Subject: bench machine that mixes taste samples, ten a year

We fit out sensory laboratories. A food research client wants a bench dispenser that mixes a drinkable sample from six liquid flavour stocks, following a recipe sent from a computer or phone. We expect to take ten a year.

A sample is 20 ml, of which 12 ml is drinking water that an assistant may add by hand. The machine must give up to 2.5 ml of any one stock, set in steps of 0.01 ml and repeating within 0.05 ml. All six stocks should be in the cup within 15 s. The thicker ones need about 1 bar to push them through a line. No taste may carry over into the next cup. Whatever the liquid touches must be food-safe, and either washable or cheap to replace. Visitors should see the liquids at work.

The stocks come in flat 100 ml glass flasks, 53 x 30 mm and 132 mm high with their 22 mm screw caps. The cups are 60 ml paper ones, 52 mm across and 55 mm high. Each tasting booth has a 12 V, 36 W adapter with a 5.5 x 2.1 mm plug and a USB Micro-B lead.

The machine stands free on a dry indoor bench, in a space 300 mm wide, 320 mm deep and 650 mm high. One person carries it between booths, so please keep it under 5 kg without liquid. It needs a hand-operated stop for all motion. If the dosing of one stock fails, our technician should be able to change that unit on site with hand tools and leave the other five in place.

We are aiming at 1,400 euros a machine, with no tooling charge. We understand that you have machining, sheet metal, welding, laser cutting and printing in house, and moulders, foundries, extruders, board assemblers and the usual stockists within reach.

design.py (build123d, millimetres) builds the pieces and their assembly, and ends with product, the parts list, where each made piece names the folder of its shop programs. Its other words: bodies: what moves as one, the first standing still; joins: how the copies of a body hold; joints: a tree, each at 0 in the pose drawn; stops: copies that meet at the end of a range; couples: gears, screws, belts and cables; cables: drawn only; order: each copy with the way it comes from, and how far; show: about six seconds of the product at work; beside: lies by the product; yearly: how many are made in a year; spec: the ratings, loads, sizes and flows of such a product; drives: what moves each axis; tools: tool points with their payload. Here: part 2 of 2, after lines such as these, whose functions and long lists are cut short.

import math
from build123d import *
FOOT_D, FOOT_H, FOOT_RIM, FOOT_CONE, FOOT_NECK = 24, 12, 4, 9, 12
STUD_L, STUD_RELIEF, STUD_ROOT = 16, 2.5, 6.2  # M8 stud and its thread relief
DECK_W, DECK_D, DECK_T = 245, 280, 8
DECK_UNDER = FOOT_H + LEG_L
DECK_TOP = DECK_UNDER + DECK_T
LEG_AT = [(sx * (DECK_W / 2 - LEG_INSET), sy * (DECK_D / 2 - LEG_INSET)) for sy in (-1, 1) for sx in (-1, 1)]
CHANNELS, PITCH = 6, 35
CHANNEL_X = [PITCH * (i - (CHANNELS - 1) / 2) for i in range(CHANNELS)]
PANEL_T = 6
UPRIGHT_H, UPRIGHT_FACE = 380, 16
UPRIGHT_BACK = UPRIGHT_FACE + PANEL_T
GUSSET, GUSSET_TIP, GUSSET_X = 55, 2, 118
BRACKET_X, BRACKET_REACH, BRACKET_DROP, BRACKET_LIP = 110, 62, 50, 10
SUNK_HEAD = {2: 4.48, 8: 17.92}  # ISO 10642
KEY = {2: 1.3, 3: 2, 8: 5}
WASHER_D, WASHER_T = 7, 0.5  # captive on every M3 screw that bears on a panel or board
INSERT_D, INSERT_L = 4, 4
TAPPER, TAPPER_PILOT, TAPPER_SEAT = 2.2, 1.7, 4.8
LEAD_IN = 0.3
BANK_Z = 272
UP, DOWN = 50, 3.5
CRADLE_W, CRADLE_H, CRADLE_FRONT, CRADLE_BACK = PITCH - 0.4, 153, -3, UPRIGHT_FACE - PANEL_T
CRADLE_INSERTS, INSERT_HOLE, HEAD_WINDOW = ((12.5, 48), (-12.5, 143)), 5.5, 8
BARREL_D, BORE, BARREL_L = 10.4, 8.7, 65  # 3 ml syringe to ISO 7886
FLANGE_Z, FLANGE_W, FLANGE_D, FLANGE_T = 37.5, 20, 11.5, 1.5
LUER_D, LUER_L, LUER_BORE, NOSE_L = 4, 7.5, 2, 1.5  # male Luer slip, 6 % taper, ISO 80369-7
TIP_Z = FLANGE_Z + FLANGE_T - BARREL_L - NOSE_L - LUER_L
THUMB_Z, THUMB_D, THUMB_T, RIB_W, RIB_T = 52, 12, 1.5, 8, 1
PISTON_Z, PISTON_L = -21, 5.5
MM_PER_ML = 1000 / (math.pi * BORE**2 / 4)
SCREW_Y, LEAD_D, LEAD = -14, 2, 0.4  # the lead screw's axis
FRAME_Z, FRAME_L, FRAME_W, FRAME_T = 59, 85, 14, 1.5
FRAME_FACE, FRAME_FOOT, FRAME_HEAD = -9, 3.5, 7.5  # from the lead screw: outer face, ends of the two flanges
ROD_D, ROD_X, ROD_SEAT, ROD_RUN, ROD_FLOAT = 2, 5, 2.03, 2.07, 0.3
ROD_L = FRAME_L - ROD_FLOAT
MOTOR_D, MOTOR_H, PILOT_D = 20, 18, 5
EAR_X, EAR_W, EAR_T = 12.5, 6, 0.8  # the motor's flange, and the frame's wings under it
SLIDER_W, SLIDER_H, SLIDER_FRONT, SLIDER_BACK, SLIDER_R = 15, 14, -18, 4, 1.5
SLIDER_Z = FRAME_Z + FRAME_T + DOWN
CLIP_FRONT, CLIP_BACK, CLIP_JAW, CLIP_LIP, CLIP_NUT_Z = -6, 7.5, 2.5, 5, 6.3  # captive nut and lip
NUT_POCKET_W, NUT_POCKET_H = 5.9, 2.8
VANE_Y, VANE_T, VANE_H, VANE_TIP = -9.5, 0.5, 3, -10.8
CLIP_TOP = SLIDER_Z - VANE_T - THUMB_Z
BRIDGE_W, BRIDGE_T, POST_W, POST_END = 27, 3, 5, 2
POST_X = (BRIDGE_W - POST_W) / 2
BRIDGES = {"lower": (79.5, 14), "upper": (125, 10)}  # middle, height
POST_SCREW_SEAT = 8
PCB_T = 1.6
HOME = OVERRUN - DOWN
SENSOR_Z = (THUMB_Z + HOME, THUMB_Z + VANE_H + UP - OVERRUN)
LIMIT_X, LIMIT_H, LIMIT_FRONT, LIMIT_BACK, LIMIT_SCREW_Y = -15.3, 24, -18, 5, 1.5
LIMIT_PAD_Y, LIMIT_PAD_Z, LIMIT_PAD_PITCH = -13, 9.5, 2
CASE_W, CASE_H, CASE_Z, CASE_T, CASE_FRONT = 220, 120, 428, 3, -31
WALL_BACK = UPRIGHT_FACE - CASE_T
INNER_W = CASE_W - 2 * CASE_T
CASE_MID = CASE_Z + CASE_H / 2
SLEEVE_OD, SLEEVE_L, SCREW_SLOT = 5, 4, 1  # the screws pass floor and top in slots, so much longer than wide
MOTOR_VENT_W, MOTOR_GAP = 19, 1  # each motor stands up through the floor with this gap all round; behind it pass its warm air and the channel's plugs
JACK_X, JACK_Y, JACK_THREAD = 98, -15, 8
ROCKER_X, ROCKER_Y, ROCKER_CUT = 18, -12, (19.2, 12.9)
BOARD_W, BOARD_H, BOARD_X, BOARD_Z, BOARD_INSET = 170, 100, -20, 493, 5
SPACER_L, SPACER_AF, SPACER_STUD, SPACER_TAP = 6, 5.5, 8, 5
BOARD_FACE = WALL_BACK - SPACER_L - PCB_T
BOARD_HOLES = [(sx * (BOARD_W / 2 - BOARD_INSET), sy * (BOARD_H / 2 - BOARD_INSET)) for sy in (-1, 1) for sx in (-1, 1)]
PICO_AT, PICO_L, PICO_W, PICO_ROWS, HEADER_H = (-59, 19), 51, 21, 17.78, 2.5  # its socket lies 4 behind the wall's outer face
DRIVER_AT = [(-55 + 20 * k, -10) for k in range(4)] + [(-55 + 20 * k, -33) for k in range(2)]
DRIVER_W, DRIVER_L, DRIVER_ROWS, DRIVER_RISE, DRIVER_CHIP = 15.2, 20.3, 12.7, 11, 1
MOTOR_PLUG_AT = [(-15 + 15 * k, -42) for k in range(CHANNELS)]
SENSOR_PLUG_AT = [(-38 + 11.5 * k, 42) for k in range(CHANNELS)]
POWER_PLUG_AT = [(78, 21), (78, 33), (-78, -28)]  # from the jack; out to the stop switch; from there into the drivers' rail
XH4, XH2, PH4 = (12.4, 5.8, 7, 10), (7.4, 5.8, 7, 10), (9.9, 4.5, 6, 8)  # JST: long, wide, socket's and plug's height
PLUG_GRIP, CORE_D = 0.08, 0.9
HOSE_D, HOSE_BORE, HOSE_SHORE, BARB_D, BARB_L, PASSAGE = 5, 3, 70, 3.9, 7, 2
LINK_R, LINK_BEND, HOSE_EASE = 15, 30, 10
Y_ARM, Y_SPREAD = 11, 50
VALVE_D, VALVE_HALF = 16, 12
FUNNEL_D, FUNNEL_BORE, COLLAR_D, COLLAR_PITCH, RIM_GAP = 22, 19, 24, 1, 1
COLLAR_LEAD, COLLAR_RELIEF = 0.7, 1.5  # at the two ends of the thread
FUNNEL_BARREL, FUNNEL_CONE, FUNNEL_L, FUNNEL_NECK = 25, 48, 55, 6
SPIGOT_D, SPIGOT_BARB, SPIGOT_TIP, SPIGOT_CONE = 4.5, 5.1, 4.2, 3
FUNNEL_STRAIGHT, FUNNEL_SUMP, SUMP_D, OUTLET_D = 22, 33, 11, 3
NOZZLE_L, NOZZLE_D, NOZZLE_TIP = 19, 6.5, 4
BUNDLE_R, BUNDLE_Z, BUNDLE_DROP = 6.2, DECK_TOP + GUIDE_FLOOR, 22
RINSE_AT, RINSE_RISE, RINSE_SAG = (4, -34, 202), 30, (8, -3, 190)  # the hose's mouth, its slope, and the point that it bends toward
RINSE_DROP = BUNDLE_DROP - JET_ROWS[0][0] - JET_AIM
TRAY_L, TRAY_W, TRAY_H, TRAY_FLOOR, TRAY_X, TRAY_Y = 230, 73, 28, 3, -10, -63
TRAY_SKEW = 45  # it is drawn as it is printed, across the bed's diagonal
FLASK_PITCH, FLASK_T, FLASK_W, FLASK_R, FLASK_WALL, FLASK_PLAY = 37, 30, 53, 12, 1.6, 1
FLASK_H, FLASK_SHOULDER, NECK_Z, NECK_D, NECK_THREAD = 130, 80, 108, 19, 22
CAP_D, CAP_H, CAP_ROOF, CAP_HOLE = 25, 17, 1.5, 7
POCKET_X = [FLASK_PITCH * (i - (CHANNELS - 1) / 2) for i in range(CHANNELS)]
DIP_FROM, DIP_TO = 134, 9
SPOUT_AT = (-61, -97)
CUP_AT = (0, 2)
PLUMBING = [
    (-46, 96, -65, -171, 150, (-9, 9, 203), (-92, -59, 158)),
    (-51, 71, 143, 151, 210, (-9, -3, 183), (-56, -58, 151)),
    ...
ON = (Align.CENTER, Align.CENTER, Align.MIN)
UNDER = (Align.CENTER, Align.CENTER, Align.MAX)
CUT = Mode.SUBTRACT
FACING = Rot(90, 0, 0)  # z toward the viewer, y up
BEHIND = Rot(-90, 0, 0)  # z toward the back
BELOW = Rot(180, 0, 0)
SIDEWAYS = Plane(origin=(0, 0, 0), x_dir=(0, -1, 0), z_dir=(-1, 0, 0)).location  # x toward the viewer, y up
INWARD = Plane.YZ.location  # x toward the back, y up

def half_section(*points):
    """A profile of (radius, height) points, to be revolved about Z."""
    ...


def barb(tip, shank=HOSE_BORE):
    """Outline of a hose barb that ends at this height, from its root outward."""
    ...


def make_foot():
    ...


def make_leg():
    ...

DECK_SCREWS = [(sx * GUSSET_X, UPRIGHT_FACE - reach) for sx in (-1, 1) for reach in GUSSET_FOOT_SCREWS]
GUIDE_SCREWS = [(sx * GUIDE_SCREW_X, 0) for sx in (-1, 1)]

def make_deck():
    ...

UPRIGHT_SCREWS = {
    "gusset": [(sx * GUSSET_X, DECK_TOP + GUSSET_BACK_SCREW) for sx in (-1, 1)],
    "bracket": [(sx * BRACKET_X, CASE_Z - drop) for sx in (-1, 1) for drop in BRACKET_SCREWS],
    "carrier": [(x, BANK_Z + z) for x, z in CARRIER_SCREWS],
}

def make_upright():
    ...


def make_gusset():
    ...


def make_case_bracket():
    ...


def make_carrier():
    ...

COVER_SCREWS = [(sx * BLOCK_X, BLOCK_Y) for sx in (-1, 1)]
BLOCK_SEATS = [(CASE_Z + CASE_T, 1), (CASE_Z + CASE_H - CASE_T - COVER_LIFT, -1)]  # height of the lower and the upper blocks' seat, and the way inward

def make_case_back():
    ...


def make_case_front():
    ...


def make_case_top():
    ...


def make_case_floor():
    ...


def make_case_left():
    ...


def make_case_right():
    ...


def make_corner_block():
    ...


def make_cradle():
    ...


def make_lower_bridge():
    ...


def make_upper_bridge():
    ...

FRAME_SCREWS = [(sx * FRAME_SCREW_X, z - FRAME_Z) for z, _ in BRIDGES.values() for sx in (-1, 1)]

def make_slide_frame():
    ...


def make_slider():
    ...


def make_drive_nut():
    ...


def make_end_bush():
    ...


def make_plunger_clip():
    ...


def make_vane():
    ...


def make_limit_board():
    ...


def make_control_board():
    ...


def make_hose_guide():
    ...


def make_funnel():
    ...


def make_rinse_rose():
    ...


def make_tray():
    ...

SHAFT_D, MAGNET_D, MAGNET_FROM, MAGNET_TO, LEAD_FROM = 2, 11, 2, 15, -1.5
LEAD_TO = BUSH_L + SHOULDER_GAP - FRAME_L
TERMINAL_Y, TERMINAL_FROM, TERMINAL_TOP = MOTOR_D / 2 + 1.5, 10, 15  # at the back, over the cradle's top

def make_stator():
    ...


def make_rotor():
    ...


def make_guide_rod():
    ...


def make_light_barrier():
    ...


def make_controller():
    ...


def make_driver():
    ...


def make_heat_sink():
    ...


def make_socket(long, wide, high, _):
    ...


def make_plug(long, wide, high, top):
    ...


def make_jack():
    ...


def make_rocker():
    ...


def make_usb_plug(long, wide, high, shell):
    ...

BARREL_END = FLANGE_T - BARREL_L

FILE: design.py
def make_barrel():
    with BuildPart() as barrel:
        tip = BARREL_END - NOSE_L - LUER_L
        with BuildSketch():
            RectangleRounded(FLANGE_W, FLANGE_D, 4)
            Circle(BORE / 2, mode=CUT)
        extrude(amount=FLANGE_T)
        revolve(half_section(
            (BORE / 2, 0), (BARREL_D / 2, 0), (BARREL_D / 2, BARREL_END), ((LUER_D + 0.06 * LUER_L) / 2, BARREL_END - NOSE_L), (LUER_D / 2, tip),
            (LUER_BORE / 2, tip), (LUER_BORE / 2, BARREL_END - 0.5), (BORE / 2, BARREL_END + 1)))
        # a tick each 0.1 ml, a long one each 0.5
        for tick in range(31):
            with Locations((0, -BARREL_D / 2, BARREL_END + 1 + tick * MM_PER_ML / 10)):
                Box(4, 0.3 if tick % 5 else 0.6, 0.25, mode=CUT)
    return barrel.part


def make_plunger():
    low = PISTON_Z + PISTON_L - THUMB_Z
    with BuildPart() as plunger:
        Cylinder(THUMB_D / 2, THUMB_T, align=ON)
        Box(RIB_W, RIB_T, -low, align=UNDER)
        Box(RIB_T, RIB_W, -low, align=UNDER)
        revolve(half_section((0, low + 1), (RIB_W / 2, low + 1), (RIB_W / 2, low), (1.5, low), (1.5, low - 2), (2.3, low - 2), (1.5, low - 3.5), (0, low - 3.5)))
    return plunger.part


def make_piston():
    with BuildPart() as piston:
        lip, waist = BORE / 2, BORE / 2 - 0.5
        revolve(half_section(
            (0, -1.6), (lip, 0), (lip, 1.2), (waist, 1.7), (waist, PISTON_L - 1.7), (lip, PISTON_L - 1.2), (lip, PISTON_L), (1.5, PISTON_L),
            (1.5, PISTON_L - 2), (2.3, PISTON_L - 2), (1.5, PISTON_L - 3.5), (0, PISTON_L - 3.5)))
    return piston.part


def make_y_connector():
    with BuildPart() as arm:
        revolve(half_section((0, 0), (2.2, 0), (2.2, Y_ARM - BARB_L), *barb(Y_ARM), (0, Y_ARM)))
    arms = [Rot(0, turn, 0) for turn in (0, 180 - Y_SPREAD, 180 + Y_SPREAD)]
    with BuildPart() as fork:
        Cylinder(2.8, 5, rotation=(90, 0, 0))
        with Locations(*arms):
            add(arm.part)
        Cylinder(1.3, 2.6, rotation=(90, 0, 0), mode=CUT)
        with Locations(*arms):
            Cylinder(PASSAGE / 2, Y_ARM, align=ON, mode=CUT)
    return fork.part


def make_check_valve():
    with BuildPart() as valve:
        half = [(VALVE_D / 2, 2.3), (VALVE_D / 2 - 0.7, 3), (4, 3.3), (2.7, VALVE_HALF - BARB_L), *barb(VALVE_HALF), (PASSAGE / 2, VALVE_HALF)]
        revolve(half_section(*half, *[(r, -z) for r, z in reversed(half)]))
        Torus(VALVE_D / 2, 0.3, mode=CUT)  # seam of the two halves
    return valve.part


def hose(path):
    with BuildPart() as tube:
        with BuildSketch(Plane(path @ 0, z_dir=path % 0)):
            Circle(HOSE_D / 2)
            Circle(HOSE_BORE / 2, mode=CUT)
        sweep(path=path)
    return tube.part


LINK_TURN = Pos(LINK_R, 0, 0) * Rot(0, -LINK_BEND, 0) * Pos(-LINK_R, 0, 0)  # from the tip of one barb to the tip of the next


def make_link_hose():
    with BuildLine() as way:
        Line((0, 0, BARB_L), (0, 0, 0))
        TangentArc((0, 0, 0), LINK_TURN.position, tangent=(0, 0, -1))
        Line(LINK_TURN.position, (LINK_TURN * Pos(0, 0, -BARB_L)).position)
    return hose(way.wire())


def make_syringe_hose():
    with BuildPart() as tube:
        add(make_link_hose())
        # stretched over the Luer tip
        revolve(half_section((2, -0.6), (HOSE_D / 2 - 0.1, -0.6), (HOSE_D / 2 + 0.3, 0.4), (HOSE_D / 2 + 0.5, BARB_L), (2, BARB_L)))
        Cone(LUER_D / 2 - 0.15, LUER_D / 2 - 0.15 + 0.03 * BARB_L, BARB_L, align=ON, mode=CUT)
    return tube.part


def plumbing(i):
    """Where the fittings of channel i lie: syringe hose, Y, then link and valve of the outlet and of the inlet."""
    turn, fork_turn, *link_turns = PLUMBING[i][:4]
    top = Pos(CHANNEL_X[i], 0, BANK_Z + TIP_Z) * Rot(0, 0, turn)
    fork = top * LINK_TURN * Pos(0, 0, -Y_ARM) * Rot(0, 0, fork_turn)
    links = [fork * Rot(0, 0, side) * Rot(0, -Y_SPREAD, 0) * Pos(0, 0, -Y_ARM) * Rot(0, 0, a) for side, a in zip((0, 180), link_turns)]
    return {"top": top, "fork": fork, "links": links, "valves": [link * LINK_TURN * Pos(0, 0, -VALVE_HALF) for link in links]}


def long_hose(valve, sag, end, drop):
    """From a valve's barb, or a mouth that lies like one, in an easy curve to `end`, then straight down. Its origin is `end`."""
    root, tip = ((valve * Pos(0, 0, -z)).position - end for z in (VALVE_HALF - BARB_L, VALVE_HALF))
    ease = min(HOSE_EASE, tip.length / 4)
    with BuildLine() as way:
        Line(root, tip)
        Bezier(tip, tip + (tip - root).normalized() * ease, Vector(sag) - end, (0, 0, ease), (0, 0, 0))
        Line((0, 0, 0), (0, 0, -drop))
    return hose(way.wire())


def outlet_end(i):
    return Vector(BUNDLE_R, 0, BUNDLE_Z).rotate(Axis.Z, PLUMBING[i][4])


def inlet_end(i):
    return Vector(TRAY_X + POCKET_X[i], TRAY_Y, DIP_FROM)


def make_outlet_hose(i):
    return long_hose(plumbing(i)["valves"][0], PLUMBING[i][5], outlet_end(i), BUNDLE_DROP)


def make_inlet_hose(i):
    return long_hose(plumbing(i)["valves"][1], PLUMBING[i][6], inlet_end(i), DIP_FROM - DIP_TO)


RINSE_MOUTH = Pos(RINSE_AT) * Rot(90 - RINSE_RISE, 0, 0)


def make_rinse_hose():
    return long_hose(RINSE_MOUTH * Pos(0, 0, VALVE_HALF - BARB_L), RINSE_SAG, Vector(0, 0, BUNDLE_Z), RINSE_DROP)


def make_nozzle():
    with BuildPart() as nozzle:
        grip = FUNNEL_L - FUNNEL_CONE
        revolve(half_section((SPIGOT_D / 2, 0), (NOZZLE_D / 2, 0), (NOZZLE_D / 2, -grip), (NOZZLE_TIP / 2, -NOZZLE_L), (OUTLET_D / 2, -NOZZLE_L),
                             (SPIGOT_D / 2, -grip)))
    return nozzle.part


def flask_body(inset):
    """The flask's shape, so far inside its skin."""
    rise = NECK_Z - FLASK_SHOULDER
    rows = [(0, 1), (0.2, 0.97), (0.4, 0.82), (0.6, 0.48), (0.8, 0.14), (1, 0)]  # part of the shoulder's height, part of its width
    with BuildPart() as body:
        for up, full in rows:
            thick, wide, corner = (neck + (belly - neck) * full for neck, belly in ((NECK_D, FLASK_T), (NECK_D, FLASK_W), (NECK_D / 2 - 0.2, FLASK_R)))
            with BuildSketch(Plane.XY.offset(FLASK_SHOULDER + rise * up - inset)):
                RectangleRounded(thick - 2 * inset, wide - 2 * inset, corner - inset)
        loft()
        extrude(body.faces().sort_by(Axis.Z)[0], FLASK_SHOULDER - 2.5 * inset)
    return body.part


def make_flask():
    with BuildPart() as flask:
        add(flask_body(0))
        fillet(flask.faces().sort_by(Axis.Z)[0].edges(), 2)
        bead = FLASK_H + CAP_ROOF - CAP_H - 0.5
        revolve(half_section((0, NECK_Z), (NECK_D / 2 - 0.1, NECK_Z), (NECK_D / 2 - 0.1, bead - 3), (NECK_THREAD / 2 + 0.5, bead - 1.5),
                             (NECK_THREAD / 2 + 0.5, bead), (NECK_THREAD / 2, bead), (NECK_THREAD / 2, FLASK_H), (0, FLASK_H)))
        add(flask_body(FLASK_WALL), mode=CUT)
        with Locations((0, 0, FLASK_H)):
            Hole(NECK_D / 2 - FLASK_WALL - 0.4, FLASK_H - NECK_Z + 3)
    return flask.part


def make_cap():
    with BuildPart() as cap:
        with Locations((0, 0, CAP_ROOF)):
            Cylinder(CAP_D / 2, CAP_H, align=UNDER)
        fillet(cap.edges().sort_by(Axis.Z)[-1], 0.8)
        Cylinder(NECK_THREAD / 2, CAP_H, align=UNDER, mode=CUT)
        Hole(CAP_HOLE / 2)  # hose and vent
        with Locations((0, 0, -2.5)):
            with PolarLocations(CAP_D / 2, 24):
                Box(0.8, 1.2, 5, mode=CUT)
        with Locations((0, 0, -8), (0, 0, -11.5)):
            Torus(CAP_D / 2 + 0.3, 0.8, mode=CUT)
    return cap.part


def make_spout():
    with BuildPart() as spout:
        skin = [(13.5, 0), (13.5, 1), (11.7, 1.5), (10.5, 11), (8.3, 12.5), (7, 27)]
        revolve(half_section(*skin, (6, 27), (7.3, 11.8), (9.6, 10.2), (10.8, 0)))
        for radius, z in ((11.3, 4.5), (10.9, 8), (8, 16), (7.7, 19.5), (7.4, 23)):  # sealing ribs
            with Locations((0, 0, z)):
                Torus(radius, 0.45)
    return spout.part


def make_cup():
    with BuildPart() as cup:
        revolve(half_section((18.4, 0), (19, 0), (25, 53.5), (26, 53.5), (26, 55), (24.5, 55), (18.8, 3.6), (0, 3.6), (0, 3), (18.7, 3)))
    return cup.part


# ================================================================ bought: fasteners
def make_screw(head, d, length):
    """A screw with its head's outline given from the shank upward; it ends in a hexagon socket or a cross."""
    profile, recess = head
    with BuildPart() as screw:
        revolve(half_section((0, -length), (0.4 * d, -length), (d / 2, 0.1 * d - length), *profile, (0, profile[-1][1])))
        with BuildSketch(Plane.XY.offset(profile[-1][1])):
            if recess:
                RegularPolygon(recess / 2, 6, major_radius=False)
            else:
                Rectangle(d, d / 4)
                Rectangle(d / 4, d)
        extrude(amount=-0.4 * d, mode=CUT)
    return screw.part


def sunk_head(d):
    return [(d / 2, (d - SUNK_HEAD[d]) / 2), (SUNK_HEAD[d] / 2, 0)], KEY[d]


def cap_head(d, across, key):
    return [(d / 2, 0), (across / 2, 0), (across / 2, 0.9 * d), (across / 2 - 0.1 * d, d)], key


BUTTON_M3 = [(1.5, -WASHER_T), (WASHER_D / 2, -WASHER_T), (WASHER_D / 2, 0), (2.85, 0), (2.85, 0.3), (2.3, 1.1), (1.4, 1.65)], KEY[3]  # with its washer
PAN_TAPPER = [(TAPPER / 2, 0), (2.1, 0), (2.1, 1), (1.4, 1.8)], None


def make_ring(bore, outside, high, align=ON):
    with BuildPart() as ring:
        Cylinder(outside / 2, high, align=align)
        Hole(bore / 2)
    return ring.part


def make_nut(d, across, high):
    with BuildPart() as nut:
        with BuildSketch():
            RegularPolygon(across / 2, 6, major_radius=False, rotation=30)
            Circle(d / 2, mode=CUT)
        extrude(amount=high)
    return nut.part


def make_board_spacer():
    with BuildPart() as spacer:
        with BuildSketch():
            RegularPolygon(SPACER_AF / 2, 6, major_radius=False)
        extrude(amount=SPACER_L)
        Cylinder(3 / 2, SPACER_STUD, align=UNDER)  # M3
        chamfer(spacer.edges().sort_by(Axis.Z)[0], LEAD_IN)
        with Locations((0, 0, SPACER_L)):
            Hole(3 / 2, SPACER_TAP)  # M3
    return spacer.part


# ================================================================ places
CHANNEL = [Pos(x, 0, BANK_Z) for x in CHANNEL_X]
BOARD = Pos(BOARD_X, BOARD_FACE + PCB_T, BOARD_Z) * FACING
ROCKER = Pos(ROCKER_X, ROCKER_Y, CASE_Z + CASE_H)
JACK = Pos(JACK_X, JACK_Y, CASE_Z + CASE_H)
MOTOR = Pos(0, SCREW_Y, FRAME_Z + FRAME_L)
USB_A, USB_MICRO = (20, 15, 8), (14, 10, 6)  # long, wide, high
USB_A_AT, USB_MICRO_AT = (-105, 4), (45, 60)
LONG_SCREWS = ([Pos(x, y, DECK_UNDER) * BELOW for x, y in DECK_SCREWS]
               + [Pos(x, UPRIGHT_BACK, z) * BEHIND for what in ("gusset", "bracket") for x, z in UPRIGHT_SCREWS[what]])
SHORT_SCREWS = [Pos(x, y, DECK_UNDER) * BELOW for x, y in GUIDE_SCREWS]
BANK_SCREWS = [Pos(x, UPRIGHT_BACK, z) * BEHIND for x, z in UPRIGHT_SCREWS["carrier"]]
BLOCK_PLACES = [Pos(x - way * DECK_T / 2, CASE_FRONT + CASE_T, z) * INWARD * Rot(90 - 90 * way, 0, 0) for z, way in BLOCK_SEATS for x, _ in COVER_SCREWS]
SLEEVE_PLACES = [Pos(x, y, BLOCK_SEATS[1][0]) for x, y in COVER_SCREWS]
COVER_PLACES = [*[Pos(x, y, CASE_Z) * BELOW for x, y in COVER_SCREWS], *[place * Pos(0, 0, SLEEVE_L) for place in SLEEVE_PLACES]]


def in_channels(part, *places):
    return [channel * place * part for channel in CHANNEL for place in places]


def on_board(part, places, rise=0):
    return [BOARD * Pos(x, y, PCB_T + rise) * part for x, y in places]


def on_flasks(part, *numbers):
    return [Pos(TRAY_X + POCKET_X[n - 1], TRAY_Y, TRAY_FLOOR + FLASK_H) * part for n in numbers]


if __name__ == "__main__":
    foot, leg, gusset, bracket, corner_block = make_foot(), make_leg(), make_gusset(), make_case_bracket(), make_corner_block()
    flask, cap, fork, valve = make_flask(), make_cap(), make_y_connector(), make_check_valve()
    link_hose, syringe_hose = make_link_hose(), make_syringe_hose()
    deck_screw = make_screw(sunk_head(8), 8, 25)
    screw_16, screw_12, screw_10, screw_6 = (make_screw(BUTTON_M3, 3, length) for length in (16, 12, 10, 6))
    insert, cover_sleeve = make_ring(3, INSERT_D, INSERT_L, UNDER), make_ring(3.2, SLEEVE_OD, SLEEVE_L)
    fittings = [plumbing(i) for i in range(CHANNELS)]
    assembly = Compound(children=[
        Pos(0, 0, DECK_UNDER) * make_deck(),  # Deck-1
        *[Pos(x, y, FOOT_H) * leg for x, y in LEG_AT],  # Leg
        *[Pos(x, y, 0) * foot for x, y in LEG_AT],  # Foot
        *[Pos(x, y, DECK_TOP) * deck_screw for x, y in LEG_AT],  # Deck screw
        Pos(0, UPRIGHT_BACK, DECK_TOP) * FACING * make_upright(),  # Upright-1
        *[Pos(sx * GUSSET_X + PANEL_T / 2, UPRIGHT_FACE, DECK_TOP) * SIDEWAYS * gusset for sx in (-1, 1)],  # Gusset
        *[Pos(sx * BRACKET_X + PANEL_T / 2, UPRIGHT_FACE, CASE_Z) * SIDEWAYS * bracket for sx in (-1, 1)],  # Case bracket
        *[place * Pos(0, 0, WASHER_T) * screw_16 for place in LONG_SCREWS],  # Panel screw
        *[place * Pos(0, 0, WASHER_T) * screw_12 for place in SHORT_SCREWS],  # Short panel screw
        *[place * Pos(0, 0, WASHER_T) * screw_12 for place in BANK_SCREWS],  # Carrier screw
        Pos(0, UPRIGHT_FACE, BANK_Z) * FACING * make_carrier(),  # Carrier-1
        *in_channels(make_cradle(), Pos(0, 0, 0)),  # Cradle
        *in_channels(insert, *[Pos(x, CRADLE_BACK, z) * BEHIND for x, z in CRADLE_INSERTS]),  # Insert
        *in_channels(screw_10, *[Pos(x, UPRIGHT_FACE + WASHER_T, z) * BEHIND for x, z in CRADLE_INSERTS]),  # Cradle screw
        *in_channels(make_lower_bridge(), Pos(0, 0, BRIDGES["lower"][0])),  # Lower bridge
        *in_channels(make_upper_bridge(), Pos(0, 0, BRIDGES["upper"][0])),  # Upper bridge
        *in_channels(make_screw(PAN_TAPPER, TAPPER, 13), *[Pos(sx * POST_X, POST_SCREW_SEAT, z) * BEHIND for z, _ in BRIDGES.values() for sx in (-1, 1)]),  # Bridge screw
        *in_channels(make_slide_frame(), Pos(0, SCREW_Y, FRAME_Z)),  # Slide frame
        *in_channels(make_screw(sunk_head(2), 2, 5), *[Pos(x, SCREW_Y + FRAME_FACE - BRIDGE_T, FRAME_Z + z) * FACING for x, z in FRAME_SCREWS]),  # Frame screw
        *in_channels(make_guide_rod(), *[Pos(sx * ROD_X, SCREW_Y, FRAME_Z) for sx in (-1, 1)]),  # Guide rod
        *in_channels(make_end_bush(), Pos(0, SCREW_Y, FRAME_Z) * BELOW),  # End bush
        *in_channels(make_stator(), MOTOR),  # Stator
        *in_channels(make_rotor(), MOTOR),  # Rotor
        *in_channels(make_screw(cap_head(2, 3.8, 1.5), 2, 3), *[MOTOR * Pos(sx * EAR_X, 0, EAR_T) for sx in (-1, 1)]),  # Motor screw
        *in_channels(make_slider(), Pos(0, SCREW_Y, SLIDER_Z)),  # Slider
        *in_channels(make_drive_nut(), Pos(0, SCREW_Y, SLIDER_Z + SLIDER_H)),  # Drive nut
        *in_channels(make_plunger_clip(), Pos(0, 0, THUMB_Z)),  # Plunger clip
        *in_channels(make_vane(), Pos(0, 0, THUMB_Z + CLIP_TOP)),  # Vane
        *in_channels(make_screw(cap_head(3, 5.5, 2.5), 3, 20), Pos(0, 0, SLIDER_Z + SLIDER_H)),  # Clip screw
        *in_channels(make_nut(3, 5.5, 2.4), Pos(0, 0, THUMB_Z + CLIP_NUT_Z + NUT_POCKET_H - 2.4)),  # Clip nut
        *in_channels(make_limit_board(), *[Pos(LIMIT_X, 0, z) * INWARD for z in SENSOR_Z]),  # Limit board
        *in_channels(make_light_barrier(), *[Pos(LIMIT_X + PCB_T, VANE_Y, z) * INWARD for z in SENSOR_Z]),  # Light barrier
        *in_channels(make_screw(PAN_TAPPER, TAPPER, 6.5), *[Pos(LIMIT_X, LIMIT_SCREW_Y, z) * Rot(0, -90, 0) for z in SENSOR_Z]),  # Limit screw
        *in_channels(make_barrel(), Pos(0, 0, FLANGE_Z)),  # Barrel
        *in_channels(make_plunger(), Pos(0, 0, THUMB_Z)),  # Plunger
        *in_channels(make_piston(), Pos(0, 0, PISTON_Z)),  # Piston
        Pos(0, UPRIGHT_FACE, CASE_MID) * FACING * make_case_back(),  # Case back-1
        Pos(0, CASE_FRONT + CASE_T, CASE_MID) * FACING * make_case_front(),  # Case front-1
        Pos(0, WALL_BACK, CASE_Z + CASE_H - CASE_T) * make_case_top(),  # Case top-1
        Pos(0, WALL_BACK, CASE_Z) * make_case_floor(),  # Case floor-1
        Pos(-INNER_W / 2, WALL_BACK, CASE_MID) * SIDEWAYS * make_case_left(),  # Case left-1
        Pos(CASE_W / 2, WALL_BACK, CASE_MID) * SIDEWAYS * make_case_right(),  # Case right-1
        *[place * corner_block for place in BLOCK_PLACES],  # Corner block
        *[place * cover_sleeve for place in SLEEVE_PLACES],  # Cover sleeve
        *[place * Pos(0, 0, WASHER_T) * screw_12 for place in COVER_PLACES],  # Cover screw
        JACK * make_jack(),  # Power jack-1
        JACK * Pos(0, 0, -CASE_T) * BELOW * make_nut(JACK_THREAD, 13, 4),  # Jack nut-1
        ROCKER * make_rocker(),  # Stop switch-1
        BOARD * make_control_board(),  # Control board-1
        *on_board(make_board_spacer(), BOARD_HOLES, -PCB_T - SPACER_L),  # Board spacer
        *on_board(screw_6, BOARD_HOLES, WASHER_T),  # Board screw
        *on_board(make_controller(), [PICO_AT]),  # Controller
        *on_board(make_driver(), DRIVER_AT),  # Driver
        *on_board(make_heat_sink(), DRIVER_AT, DRIVER_RISE + PCB_T + DRIVER_CHIP),  # Heat sink
        *on_board(make_socket(*XH4), MOTOR_PLUG_AT),  # Motor socket
        *on_board(make_plug(*XH4), MOTOR_PLUG_AT),  # Motor plug
        *on_board(make_socket(*PH4), SENSOR_PLUG_AT),  # Sensor socket
        *on_board(make_plug(*PH4), SENSOR_PLUG_AT),  # Sensor plug
        *on_board(make_socket(*XH2), POWER_PLUG_AT),  # Power socket
        *on_board(make_plug(*XH2), POWER_PLUG_AT),  # Power plug
        *[f["top"] * syringe_hose for f in fittings],  # Syringe hose
        *[f["fork"] * fork for f in fittings],  # Y connector
        *[place * link_hose for f in fittings for place in f["links"]],  # Link hose
        *[f["valves"][0] * valve for f in fittings],  # Outlet valve

        *[f["valves"][1] * BELOW * valve for f in fittings],  # Inlet valve
        Pos(outlet_end(0)) * make_outlet_hose(0),  # Outlet hose A-1
        Pos(outlet_end(1)) * make_outlet_hose(1),  # Outlet hose B-1
        Pos(outlet_end(2)) * make_outlet_hose(2),  # Outlet hose C-1
        Pos(outlet_end(3)) * make_outlet_hose(3),  # Outlet hose D-1
        Pos(outlet_end(4)) * make_outlet_hose(4),  # Outlet hose E-1
        Pos(outlet_end(5)) * make_outlet_hose(5),  # Outlet hose F-1
        Pos(inlet_end(0)) * make_inlet_hose(0),  # Inlet hose A-1
        Pos(inlet_end(1)) * make_inlet_hose(1),  # Inlet hose B-1
        Pos(inlet_end(2)) * make_inlet_hose(2),  # Inlet hose C-1
        Pos(inlet_end(3)) * make_inlet_hose(3),  # Inlet hose D-1
        Pos(inlet_end(4)) * make_inlet_hose(4),  # Inlet hose E-1
        Pos(inlet_end(5)) * make_inlet_hose(5),  # Inlet hose F-1
        Pos(0, 0, BUNDLE_Z) * make_rinse_hose(),  # Rinse hose-1
        Pos(0, 0, BUNDLE_Z - RINSE_DROP) * Rot(0, 0, PLUMBING[0][4]) * make_rinse_rose(),  # Rinse rose-1
        Pos(0, 0, DECK_TOP) * make_hose_guide(),  # Hose guide-1
        *[Pos(x, y, DECK_TOP) * BELOW * insert for x, y in GUIDE_SCREWS],  # Insert
        Pos(0, 0, DECK_TOP) * make_funnel(),  # Funnel-1
        Pos(0, 0, DECK_TOP - FUNNEL_CONE) * make_nozzle(),  # Nozzle-1
        Pos(TRAY_X, TRAY_Y, 0) * Rot(0, 0, -TRAY_SKEW) * make_tray(),  # Tray-1
        *[Pos(TRAY_X + x, TRAY_Y, TRAY_FLOOR) * flask for x in POCKET_X],  # Flask
        *on_flasks(cap, 1),  # Brown cap
        *on_flasks(cap, 2, 3, 5),  # White cap
        *on_flasks(cap, 4),  # Gold cap
        *on_flasks(cap, 6),  # Orange cap
        Pos(*CUP_AT, 0) * make_cup(),  # Cup-1
        Pos(*SPOUT_AT, DECK_TOP) * make_spout(),  # Filling spout-1
        Pos(*USB_A_AT, 0) * make_usb_plug(*USB_A, (12, 12, 4.5)),  # USB plug-1
        Pos(*USB_MICRO_AT, 0) * make_usb_plug(*USB_MICRO, (6.9, 5.5, 1.8)),  # Micro plug-1
    ])


# ================================================================ the product
NUMBERS = range(1, CHANNELS + 1)
LETTERS = "ABCDEF"
CAPS = ["Brown cap-1", "White cap-1", "White cap-2", "Gold cap-1", "White cap-3", "Orange cap-1"]
X, Y, Z = [1, 0, 0], [0, 1, 0], [0, 0, 1]
LEFT, FRONT, DOWNWARD = [-1, 0, 0], [0, -1, 0], [0, 0, -1]
GUIDE_INSERTS = ["Insert-13", "Insert-14"]
WALLS = ("top", "floor", "left", "right")
PLUGS = (("Motor", CHANNELS), ("Sensor", CHANNELS), ("Power", len(POWER_PLUG_AT)))
RED, PINK, YELLOW, ORANGE, BLACK = (f"{colour} plastic" for colour in ("#c8323c", "#d9808c", "#d9b13c", "#d08a34", "black"))


def copies(name, first, count=1):
    return [f"{name}-{first + k}" for k in range(count)]


def of_channel(name, n, count):
    return copies(name, count * (n - 1) + 1, count)


def put(names, way=None, travel=None, **more):
    step = {"put": [names] if isinstance(names, str) else names, **more}
    return {**step, "from": way, "travel": travel} if way else step


def along(place, sign=1):
    """The Z direction of a place."""
    return [round(sign * v, 4) for v in Plane(place).z_dir]


def channel_steps(n):
    return {"group": f"channel {n}", "steps": [
        put(f"Slide frame-{n}"),
        put(f"End bush-{n}", DOWNWARD, 6),
        put([f"Lower bridge-{n}", f"Upper bridge-{n}"], FRONT, 30),
        put(of_channel("Frame screw", n, 4), FRONT, 10),
        {"group": f"slider {n}", "steps": [put(f"Slider-{n}"), put(f"Drive nut-{n}", Z, 10)]},
        put(f"@slider {n}", Y, 25),
        put(of_channel("Guide rod", n, 2), Z, 90),
        {"group": f"clip {n}", "steps": [put(f"Plunger clip-{n}"), put(f"Clip nut-{n}", Y, 12), put(f"Vane-{n}", Z, 20)]},
        put(f"@clip {n}", Y, 25),
        put(f"Clip screw-{n}", Z, 85),
        put([f"Stator-{n}", f"Rotor-{n}"], Z, 90),
        put(of_channel("Motor screw", n, 2), Z, 15),
        {"group": f"cradle {n}", "steps": [
            put(f"Cradle-{n}"),
            put(of_channel("Insert", n, 2), Y, 8),
            *[step for k in (2 * n - 1, 2 * n) for step in (
                {"group": f"limit {k}", "steps": [put(f"Limit board-{k}"), put(f"Light barrier-{k}", X, 8)]},
                put(f"@limit {k}", FRONT, 12))],
            put(of_channel("Limit screw", n, 2), LEFT, 12)]},
        put(f"@cradle {n}", Y, 30),
        put(of_channel("Bridge screw", n, 4), Y, 16)]}


def syringe_steps(n):
    at = plumbing(n - 1)
    return [
        {"group": f"syringe {n}", "steps": [
            put(f"Plunger-{n}"),
            put(f"Piston-{n}", DOWNWARD, 6),
            put(f"Barrel-{n}", DOWNWARD, 70),
            put(f"Syringe hose-{n}", DOWNWARD, 10),
            put(f"Y connector-{n}", along(at["fork"], -1), 10),
            *[put(link, along(place, -1), 10) for link, place in zip(of_channel("Link hose", n, 2), at["links"])],
            *[put(f"{side} valve-{n}", along(place, -1), 15) for side, place in zip(("Outlet", "Inlet"), at["valves"])]]},
        put(f"@syringe {n}", FRONT, 70)]


def wire(d, finish, *points):
    return {"d": d, "finish": finish, "through": [["frame", [round(v, 1) for v in at], list(way)] for at, way in points]}


def plug_top(at, size):
    return (BOARD_X + at[0], BOARD_FACE - size[3], BOARD_Z + at[1])


def lead(colours, *points):
    """Cores side by side. Each point is a place, a direction and the step from one core to the next."""
    middle = (len(colours) - 1) / 2
    return [wire(CORE_D, colour, *[(Vector(at) + Vector(step) * (k - middle), way) for at, way, step in points]) for k, colour in enumerate(colours)]


def flat(x, y, z, way):
    """A point of a lead whose cores lie side by side, parallel to the board."""
    return (x, y, z), way, Vector(Y).cross(Vector(way)).normalized()


# The sensor leads climb through one black sleeve, and hang in slack loops under their plugs.
SLEEVE_D, SLEEVE_Y = 8, -21
SLEEVE = [(13, 490, (-0.2, 0, 1)), (4, 517, (-0.6, 0, 1)), (-12, 526, (-1, 0, -0.2))]  # across, above the bench, direction
LOOP_R, LOOP_Y, LOOP_AT = 9, -15.5, [(-46, 497), (-42, 503), (-34, 500), (-14, 490), (-8, 482), (-3, 477)]


def channel_cables(i):
    x, seat = CHANNEL_X[i], BANK_Z + FRAME_Z + FRAME_L
    beside_motor = x - MOTOR_VENT_W / 2 + 1
    lower, upper = (BANK_Z + z for z in SENSOR_Z)
    pad = x + LIMIT_X
    mx, my, mz = plug_top(MOTOR_PLUG_AT[i], XH4)
    sx, sy, sz = plug_top(SENSOR_PLUG_AT[i], PH4)
    toward, lane = (1 if mx > x else -1), SLEEVE_Y + (CHANNELS - 1) / 2 - i
    across, turn = (1 if x < 20 else -1), (1 if i >= CHANNELS / 2 else -1)
    loop_x, loop_z = LOOP_AT[i]
    pads = [LIMIT_PAD_Y + LIMIT_PAD_PITCH * (k - 1.5) for k in range(4)]
    motor = lead(
        [YELLOW, YELLOW, ORANGE, ORANGE], ((x, SCREW_Y + TERMINAL_Y, seat + TERMINAL_TOP), Z, (1.6, 0, 0)),
        (((x + mx) / 2, -8 - i % 3, CASE_Z + 11), (toward, -1.2, 0), (0.3, 0, -toward)), ((mx, my - 9, mz - 4), (0, 0.3, 1), (1.8, 0, 0)),
        ((mx, my, mz), Y, (2.5, 0, 0)))
    link = [wire(CORE_D, colour, ((pad, pads[a], lower + LIMIT_PAD_Z), (-1, 0, 1)), ((pad - out, pads[a], lower + 19), Z),
                 ((pad - out, pads[b], upper - 19), Z), ((pad, pads[b], upper - LIMIT_PAD_Z), (1, 0, 1)))
            for a, b, out, colour in ((0, 0, 1.7, RED), (2, 2, 1.2, BLACK), (3, 1, 2.2, RED))]
    sensor = lead(
        [RED, PINK, BLACK, PINK], ((pad, LIMIT_PAD_Y, upper + LIMIT_PAD_Z), (-1, 0, 1), (0, LIMIT_PAD_PITCH, 0)),
        ((pad - 2, LIMIT_PAD_Y, upper + 20), Z, (0, 1.2, 0)), ((pad - 1, -9, upper + 33), (0.3, 0.2, 1), Y),
        ((beside_motor, -5.5, CASE_Z - 2), Z, Y), ((beside_motor, -5.5, seat + MOTOR_H), Z, Y),
        flat(x - 7 + 8 * across, lane + 2, CASE_Z + 16, (across, -0.4, 0.4)), flat(22, lane, 462, (-0.1, 0, 1)),
        *[flat(at, lane, z, way) for at, z, way in SLEEVE], flat(loop_x - turn * LOOP_R, LOOP_Y - 1.5, loop_z + LOOP_R, DOWNWARD),
        flat(loop_x, LOOP_Y, loop_z, (turn, 0, 0)), flat(loop_x + turn * LOOP_R, LOOP_Y, loop_z + LOOP_R, Z), flat(sx, -12, sz - 9, Z),
        ((sx, sy, sz), Y, (2, 0, 0)))
    return motor + link + sensor


def supply_cables():
    """From the jack to the board; then the motors' pair in an arc to the drivers, its red core by way of the stop switch."""
    jx, jy, jz = JACK_X, JACK_Y, CASE_Z + CASE_H - 13
    (px, py, pz), (qx, qy, qz), (rx, ry, rz) = (plug_top(at, XH2) for at in POWER_PLUG_AT)
    pin, tab, tab_z = 1.25, 3.5, CASE_Z + CASE_H - 17

    def arc(s):
        return [((-40, -16, 541.5 - s), LEFT), ((-69, -15, 534 - s), (-1, 0, -0.6)), ((-92 + s, -14, 516), (-0.6, 0, -1)),
                ((rx + s, -13, rz + 12), DOWNWARD), ((rx + s, ry, rz), Y)]

    return [
        *[wire(1.5, colour, ((jx + s, jy, jz), DOWNWARD), ((jx - 14 + s, jy, 512), (-0.6, 0, -1)), ((jx - 10, jy + s, 492 + s), X),
               ((jx + 2 + s, jy + 2 * s - 2, 506), Z), ((jx - 18, jy - 5 + s, 523 + s), LEFT), ((px + s, py - 9, pz), (-0.6, 1, 0)), ((px + s, py, pz), Y))
          for s, colour in ((-pin, RED), (pin, BLACK))],
        wire(1.5, RED, ((qx - pin, qy, qz), FRONT), ((qx - 11, ROCKER_Y - 2, qz - 1), LEFT), ((ROCKER_X + 11, ROCKER_Y, tab_z - 8), LEFT),
             ((ROCKER_X + tab, ROCKER_Y, tab_z), Z)),
        wire(1.5, RED, ((ROCKER_X - tab, ROCKER_Y, tab_z), DOWNWARD), ((ROCKER_X - 9, ROCKER_Y - 1, tab_z - 6), LEFT),
             ((ROCKER_X - 15, -14.5, tab_z + 2), (-0.3, 0, 1)), ((-9, -16, 542), (-1, 0, 0.1)), *arc(-pin)),
        wire(1.5, BLACK, ((qx + pin, qy, qz), FRONT), ((qx - 2, -16, qz + 7), (-0.5, -0.5, 1)), ((38, -21, 541), LEFT), ((0, -21, 540), LEFT), *arc(pin))]


SENSOR_SLEEVE = wire(SLEEVE_D, BLACK, *[((x, SLEEVE_Y, z), way) for x, z, way in SLEEVE])
USB_LEAD = wire(3, "black rubber", ((USB_A_AT[0], USB_A_AT[1] + USB_A[0] + 9, USB_A[2] / 2), Y), ((-80, 95, 1.5), (0.7, 1, 0)),
                ((-18, 143, 1.5), (1, 0.5, 0)), ((45, 172, 1.5), Y), ((-5, 190, 1.5), (-1, 0.2, 0)), ((-75, 225, 1.5), LEFT),
                ((-110, 175, 1.5), FRONT), ((-70, 145, 1.5), (1, -0.2, 0)), ((-48, 124, 4.5), (0.3, -1, 0)), ((-72, 72, 1.5), (-0.4, -1, 0)),
                ((-60, 45, 1.5), X), ((-35, 75, 1.5), (0.6, 1, 0)), ((20, 115, 1.5), X),
                ((USB_MICRO_AT[0], USB_MICRO_AT[1] + USB_MICRO[0] + 9, USB_MICRO[2] / 2), FRONT))


def made(folder, material, finish, **more):
    return {"folder": folder, "material": material, "finish": finish, **more}


def bought(name, material, finish, grams, **more):
    return {"bought": name, "material": material, "finish": finish, "grams": grams, **more}


def thread(male, d, pitch, start, end):
    return {"male": male, "d": d, "pitch": pitch, "from": list(start), "to": list(end)}


def button_screw(length):
    return bought(f"button head screw M3 x {length}, hexagon socket, with captive washer", "stainless steel 304", "stainless steel",
                  round(0.35 + 0.045 * length, 1), threads=[thread(True, 3, 0.5, (0, 0, -WASHER_T), (0, 0, -length))])


def tubing(grams):
    return bought(f"silicone hose 3 x 5, {HOSE_SHORE} Shore A, food grade", "silicone", "#ece9df plastic", grams, tube=HOSE_D, flexible=True)


def screw_cap(finish):
    return bought("screw cap 22 mm, pierced", "PP", finish, 3, threads=[thread(False, NECK_THREAD, 3, (0, 0, 0), (0, 0, CAP_ROOF - CAP_H))])


STEPPER = (f"can-stack stepper motor {MOTOR_D} x {MOTOR_H} mm, rare-earth magnet, 18 deg, 15 ohm, 0.3 A a phase from a 12 V chopper, "
           "pull-out torque 5 mNm at 500 steps a second, flange with ears, two ball bearings for 50 N of thrust, "
           "with M2 x 0.4 lead screw shaft in food-grade PTFE grease")
SYRINGE = "syringe 3 ml, Luer slip"
VALVE = "diaphragm check valve, 3 mm barbs"
PRINTED_BLACK = "#23282c plastic"
RECIPE_ML = (2, 1.6, 2, 1.8, 2, 1.6)

product = {
    "name": "Six-channel taste replication dispenser",
    "yearly": 10,
    "pieces": {
        **{name: made(name.lower().replace(" ", "_"), "acrylic", "clear") for name in (
            "Upright", "Gusset", "Case bracket", "Carrier", "Case back", "Case front", "Case top", "Case floor", "Case left",
            "Case right", "Corner block")},
        "Deck": made("deck", "acrylic", "clear", threads=[thread(False, COLLAR_D, COLLAR_PITCH, (0, 0, 0), (0, 0, DECK_T))]),
        "Leg": made("leg", "aluminium 6063-T6", "aluminium"),
        "Foot": made("foot", "stainless steel 303", "stainless steel", threads=[thread(True, 8, 1.25, (0, 0, FOOT_H + STUD_L), (0, 0, FOOT_H + STUD_RELIEF))]),
        "Cradle": made("cradle", "PETG", PRINTED_BLACK),
        "Lower bridge": made("lower_bridge", "PETG", PRINTED_BLACK),
        "Upper bridge": made("upper_bridge", "PETG", PRINTED_BLACK),
        "Slide frame": made("slide_frame", "galvanised steel DX51D", "zinc steel"),
        "Slider": made("slider", "acetal (POM)", "#d8d0b8 plastic"),
        "Drive nut": made("drive_nut", "brass C360", "brass"),
        "End bush": made("end_bush", "phosphor bronze", "bronze"),
        "Plunger clip": made("plunger_clip", "resin", "white plastic"),
        "Vane": made("vane", "galvanised steel DX51D", "zinc steel"),
        "Limit board": made("limit_board", "FR4", "#9a6a34 plastic"),
        "Control board": made("control_board", "FR4", "#1c5a3c plastic"),
        "Hose guide": made("hose_guide", "PETG", PRINTED_BLACK),
        "Funnel": made("funnel", "acetal (POM)", "#ece9df plastic", threads=[
            thread(True, COLLAR_D, COLLAR_PITCH, (0, 0, -RIM_GAP - COLLAR_LEAD), (0, 0, COLLAR_RELIEF - DECK_T))]),
        "Rinse rose": made("rinse_rose", "acetal (POM)", "#ece9df plastic"),
        "Tray": made("tray", "PETG", "#4b5157 plastic"),
        "Stator": bought(STEPPER, "steel", "zinc steel", 20),
        "Rotor": bought(STEPPER, "stainless steel 303", "stainless steel", 8, threads=[thread(True, LEAD_D, LEAD, (0, 0, LEAD_FROM), (0, 0, LEAD_TO))]),
        "Guide rod": bought(f"hardened and ground shaft 2 h6 x {ROD_L}", "hardened shaft steel", "chrome", 2.1),
        "Light barrier": bought("slotted photo-interrupter EE-SX1106", "PC", "black plastic", 0.2),
        "Controller": bought("Raspberry Pi Pico W module, USB and radio, 5 V", "FR4", "#1f7a44 plastic", 6),
        "Driver": bought("A4988 stepper driver module 35 V 1 A, in sockets", "FR4", "#21402f plastic", 3),
        "Heat sink": bought("adhesive heat sink 9 x 9 x 5", "aluminium 6063-T6", "aluminium", 0.6),
        "Motor socket": bought("JST B4B-XH-A header 3 A", "PA6", "white plastic", 0.4),
        "Motor plug": bought("JST XHP-4 plug 3 A", "PA6", "white plastic", 0.4),
        "Sensor socket": bought("JST B4B-PH-K header 2 A", "PA6", "white plastic", 0.2),
        "Sensor plug": bought("JST PHR-4 plug 2 A", "PA6", "white plastic", 0.2),
        "Power socket": bought("JST B2B-XH-A header 3 A", "PA6", "white plastic", 0.2),
        "Power plug": bought("JST XHP-2 plug 3 A", "PA6", "white plastic", 0.2),
        "Power jack": {"bought": "JACK 5.5x2.1"},
        "Jack nut": {"bought": "ISO4035 M8x1"},
        "Stop switch": {"bought": "SWITCH rocker"},
        "Board spacer": bought("hexagon standoff M3 x 6, male and female, stud 8", "brass C360", "brass", 1.4, threads=[
            thread(True, 3, 0.5, (0, 0, 0), (0, 0, -SPACER_STUD)), thread(False, 3, 0.5, (0, 0, SPACER_L), (0, 0, SPACER_L - SPACER_TAP))]),
        "USB plug": bought("USB A plug of the host lead", "PVC", "black plastic", 6),
        "Micro plug": bought("USB Micro-B plug of the host lead", "PVC", "black plastic", 2),
        "Barrel": bought(SYRINGE, "PP", "clear", 1.8),
        "Plunger": bought(SYRINGE, "PP", "white plastic", 1.2),
        "Piston": bought(SYRINGE, "rubber", "black rubber", 0.3),
        "Y connector": bought("Y hose connector, 3 mm barbs", "PP", "black plastic", 0.3),
        "Outlet valve": bought(VALVE, "PP", "#f0ece4 plastic", 1.2),
        "Inlet valve": bought(VALVE, "PP", "#f0ece4 plastic", 1.2),
        "Syringe hose": tubing(0.3),
        "Link hose": tubing(0.3),
        **{f"Outlet hose {letter}": tubing(0.9) for letter in LETTERS},
        **{f"Inlet hose {letter}": tubing(2.8) for letter in LETTERS},
        "Rinse hose": tubing(1),
        "Nozzle": bought("silicone dispensing spout, 4.5 mm socket, food grade", "silicone", "#e6b422 plastic", 0.3),
        "Flask": bought("flat glass flask 100 ml", "glass", "clear", 70, threads=[
            thread(True, NECK_THREAD, 3, (0, 0, FLASK_H), (0, 0, FLASK_H + CAP_ROOF - CAP_H))]),
        "Brown cap": screw_cap("#3a2422 plastic"),
        "White cap": screw_cap("#e8e6e0 plastic"),
        "Gold cap": screw_cap("#c89a48 paint"),
        "Orange cap": screw_cap("#e0601e plastic"),
        "Cup": bought("paper sample cup 60 ml", "card", "#eadfc4 paint", 2, prop=True),
        "Filling spout": bought("clear filling spout for the flasks", "PS", "clear", 2),
        "Deck screw": {"bought": "ISO10642 M8x25", "finish": "blackened steel"},
        "Panel screw": button_screw(16),
        "Short panel screw": button_screw(12),
        "Carrier screw": button_screw(12),
        "Cradle screw": button_screw(10),
        "Cover screw": button_screw(12),
        "Cover sleeve": bought(f"round nylon spacer for M3, {SLEEVE_OD} x {SLEEVE_L}", "PA6", "white plastic", 0.1),
        "Board screw": button_screw(6),
        "Insert": {"bought": "INSERT M3x4"},
        "Bridge screw": {"bought": "TAPPING 2.2x13"},
        "Limit screw": {"bought": "TAPPING 2.2x6.5"},
        "Frame screw": {"bought": "ISO10642 M2x5", "finish": "blackened steel"},
        "Motor screw": {"bought": "ISO4762 M2x3"},
        "Clip screw": {"bought": "ISO4762 M3x20"},
        "Clip nut": {"bought": "ISO4032 M3"},
    },
    "bodies": {
        "frame": ["Deck-1"],
        **{f"slider {n}": [f"{name}-{n}" for name in ("Slider", "Drive nut", "Plunger clip", "Vane", "Clip screw", "Clip nut", "Plunger", "Piston")] for n in NUMBERS},
        **{f"rotor {n}": [f"Rotor-{n}"] for n in NUMBERS},
    },
    "joins": [
        *[["Case back-1", f"Case {wall}-1", "glue"] for wall in WALLS],
        *[[f"Case {side}-1", f"Case {shelf}-1", "glue"] for side in ("left", "right") for shelf in ("top", "floor")],
        *[[corner, "Case front-1", "glue"] for corner in copies("Corner block", 1, 4)],
        ["Stop switch-1", "Case top-1", "snap"],
        ["Controller-1", "Control board-1", "solder"],
        *[[f"{kind} socket-{k}", "Control board-1", "solder"] for kind, count in PLUGS for k in range(1, count + 1)],
        *[[f"{kind} plug-{k}", f"{kind} socket-{k}", "press"] for kind, count in PLUGS for k in range(1, count + 1)],
        # The inserts, all in PETG, are knurled and melted in with an iron, not pressed cold
        *[[insert, "Hose guide-1", "press"] for insert in GUIDE_INSERTS],
        ["Nozzle-1", "Funnel-1", "press"],  # stretched over a barb, like the hoses
        ["Rinse hose-1", "Hose guide-1", "press"],
        ["Rinse hose-1", "Rinse rose-1", "press"],
        ["Filling spout-1", "Deck-1", "rests"],  # set down on its mouth; no liquid passes it here
        *[join for n, letter in zip(NUMBERS, LETTERS) for join in (
            [f"Driver-{n}", "Control board-1", "solder"],  # its two socket strips are soldered, and the module plugs into them
            [f"Heat sink-{n}", f"Driver-{n}", "glue"],
            [f"End bush-{n}", f"Slide frame-{n}", "press"],
            [f"Drive nut-{n}", f"Slider-{n}", "press"],
            *[[insert, f"Cradle-{n}", "press"] for insert in of_channel("Insert", n, 2)],
            *[[f"Light barrier-{k}", f"Limit board-{k}", "solder"] for k in (2 * n - 1, 2 * n)],
            [f"Barrel-{n}", f"Cradle-{n}", "snap"],
            [f"Syringe hose-{n}", f"Barrel-{n}", "press"],
            *[[tube, f"Y connector-{n}", "press"] for tube in (f"Syringe hose-{n}", *of_channel("Link hose", n, 2))],
            *[[link, f"{side} valve-{n}", "press"] for link, side in zip(of_channel("Link hose", n, 2), ("Outlet", "Inlet"))],
            *[[f"{side} hose {letter}-1", f"{side} valve-{n}", "press"] for side in ("Outlet", "Inlet")],
            [f"Outlet hose {letter}-1", "Hose guide-1", "press"],
            [f"Flask-{n}", "Tray-1", "rests"])],
    ],
    "joints": [
        *[{"name": f"dose {n}", "type": "slide", "on": "frame", "moves": f"slider {n}", "at": [x, SCREW_Y, BANK_Z + SLIDER_Z + SLIDER_H / 2],
           "axis": Z, "range": [-DOWN, UP]} for n, x in zip(NUMBERS, CHANNEL_X)],
        *[{"name": f"screw {n}", "type": "hinge", "on": "frame", "moves": f"rotor {n}", "at": [x, SCREW_Y, BANK_Z + FRAME_Z + FRAME_L], "axis": Z}
          for n, x in zip(NUMBERS, CHANNEL_X)],
    ],
    "stops": [stop for n in NUMBERS for stop in (
        {"joint": f"dose {n}", "at": -DOWN, "between": [f"Slider-{n}", f"Slide frame-{n}"]},
        {"joint": f"dose {n}", "at": UP, "between": [f"Slider-{n}", f"Cradle-{n}"]})],
    "couples": [{"follows": f"screw {n}", "drive": f"dose {n}", "ratio": -360 / LEAD, "between": [f"Rotor-{n}", f"Drive nut-{n}"]} for n in NUMBERS],
    # The thrusts are those at the nut, at full speed. Each driver's current is trimmed so that its motor stalls at the peak.
    # The screw locks itself with the current off.
    "drives": [{"joint": f"dose {n}", "by": [f"Stator-{n}", f"Rotor-{n}"], "rated": 20, "peak": 28, "speed": 10, "brake": False} for n in NUMBERS],
    "tools": [{"on": f"Plunger clip-{n}", "at": [x, 0, BANK_Z + THUMB_Z], "payload_kg": 1.1} for n, x in zip(NUMBERS, CHANNEL_X)],
    "beside": ["Tray-1", "Cup-1", "USB plug-1", "Micro plug-1"],
    # Rails
    #   12 V, 3 A    adapter (outside, unplugged), Power jack, Power plug-1, resettable fuse, diode
    #   12 V motors  from Power plug-2 through the Stop switch to Power plug-3 and the six drivers, which chop it to 0.3 A a phase: 1.5 A in all.
    #                The Controller reads this rail: when it falls, the dose is void, the drivers go off, and nothing moves until the host orders homing.
    #   5 V, 1 A     step-down module, to the Controller; USB feeds it too, through its own diode
    #   3.3 V, 0.3 A linear regulator behind the 5 V, to the drivers' logic and the twelve light barriers
    # Channel n: Driver-n, Motor plug-n, four cores, the two coils of Stator-n. Lower limit board, three cores,
    # upper limit board, four cores, Sensor plug-n, two inputs of the Controller, pulled up there: a broken core reads as a limit. The cores bear 1 A.
    # Every dose ends at the lower light barrier. If the counted steps run out 10 short of it, the motor has stalled against a blocked outlet:
    # the Controller turns it off, voids the dose and tells the host.
    # Each driver has its own enable line, pulled off, so that a motor takes its 2.7 W only while it moves, and none after the Controller's watchdog has
    # struck. In long rinsing the Controller sums each motor's heat and pauses it at 30 K (on for a third of the time).
    "cables": [*[cable for i in range(CHANNELS) for cable in channel_cables(i)], SENSOR_SLEEVE, *supply_cables(), USB_LEAD],
    "order": [
        put("Deck-1"),
        put(copies("Leg", 1, 4), DOWNWARD, 20),
        put(copies("Deck screw", 1, 4), Z, 30),
        put(copies("Foot", 1, 4), DOWNWARD, 20),
        {"group": "guide", "steps": [put("Hose guide-1"), put(GUIDE_INSERTS, DOWNWARD, 8)]},
        put("@guide", Z, 10),
        put(copies("Short panel screw", 1, 2), DOWNWARD, 20),
        put("Upright-1", Z, 15),
        put(copies("Gusset", 1, 2), Z, 10),
        put(copies("Panel screw", 1, 4), DOWNWARD, 20),
        put(copies("Panel screw", 5, 2), Y, 20),
        {"group": "bank", "steps": [put("Carrier-1"), *[step for n in NUMBERS for step in (
            channel_steps(n), put(f"@channel {n}", FRONT, 45), put(of_channel("Cradle screw", n, 2), Y, 20))]]},
        put("@bank", FRONT, 60),
        put(copies("Carrier screw", 1, 4), Y, 20),
        put(copies("Case bracket", 1, 2), FRONT, 15),
        put(copies("Panel screw", 7, 4), Y, 20),
        {"group": "box", "steps": [
            put("Case back-1"), put(["Case top-1", "Case floor-1"], FRONT, 10), put("Case left-1", LEFT, 10), put("Case right-1", X, 10),
            put("Power jack-1", Z, 16), put("Jack nut-1", path=[[0, 0, -12], [0, -40, 0]])]},
        put("@box", Z, 125),
        put(copies("Board spacer", 1, 4), FRONT, 60),
        {"group": "controls", "steps": [
            put("Control board-1"),
            put(["Controller-1", *copies("Driver", 1, 6), *[name for kind, count in PLUGS for name in copies(f"{kind} socket", 1, count)]], FRONT, 20),
            put(copies("Heat sink", 1, 6), FRONT, 10)]},
        put("@controls", FRONT, 60),
        put(copies("Board screw", 1, 4), FRONT, 45),
        put("Stop switch-1", Z, 25),
        put([name for kind, count in PLUGS for name in copies(f"{kind} plug", 1, count)], FRONT, 40),
        {"group": "cover", "steps": [put("Case front-1"), put(copies("Corner block", 1, 4), Y, 12)]},
        put("@cover", FRONT, 40),
        put(copies("Cover screw", 1, 2), DOWNWARD, 14),
        put(copies("Cover sleeve", 1, 2), Z, 6),
        put(copies("Cover screw", 3, 2), Z, 14),
        {"group": "stock", "steps": [put("Tray-1"), put(copies("Flask", 1, 6), Z, 30), put(CAPS, Z, 20)]},
        put("@stock", LEFT, 260),
        *[step for n in (1, 6, 2, 5, 3, 4) for step in syringe_steps(n)],
        put("Rinse hose-1", in_place="threaded"),
        put("Rinse rose-1", DOWNWARD, 10),
        *[put(f"{side} hose {letter}-1", in_place="threaded") for side in ("Outlet", "Inlet") for letter in LETTERS],
        {"group": "outlet", "steps": [put("Funnel-1"), put("Nozzle-1", DOWNWARD, 10)]},
        put("@outlet", DOWNWARD, 30),
        put("Cup-1", Y, 170),
        put("Filling spout-1", Z, 10),
        put(["USB plug-1", "Micro plug-1"], Z, 10),
    ],
    "show": [
        {"move": {f"dose {n}": round(HOME + ml * MM_PER_ML, 1) for n, ml in zip(NUMBERS, RECIPE_ML)}, "seconds": 3.2},
        {"move": {f"dose {n}": HOME for n in NUMBERS}, "seconds": 3.4},
    ],
    "spec": {
        "size": [DECK_W, None, DECK_TOP + UPRIGHT_H],
        "grams": 3800,
        "volts": 12, "watts": 36,  # the adapter's rating; the machine draws 21 W at most
        "loads": [{"joint": f"dose {n}", "newtons": 28} for n in NUMBERS],  # a stalled motor
        "work": [{"drive": f"dose {n}", "by": "motor", "out": f"dose {n}", "travel": UP + DOWN, "newtons": 11, "rated": 20} for n in NUMBERS],
        "flows": [{"of": "water", "bar": 1, "in": list(inlet_end(i) + (0, 0, DIP_TO - DIP_FROM + 1)), "out": list(outlet_end(i) - (0, 0, BUNDLE_DROP - 1)), "bore": 1.8}
                  for i in range(CHANNELS)]
        + [{"of": "water", "bar": 0, "in": [0, 0, DECK_TOP - FUNNEL_SUMP], "out": [0, 0, DECK_TOP - FUNNEL_CONE - NOZZLE_L + 1], "bore": 2.8},
           {"of": "water", "bar": 0.1, "in": list((RINSE_MOUTH * Pos(0, 0, -1)).position), "out": [0, 0, DECK_TOP - FUNNEL_SUMP], "bore": 0.5}],
    },
}
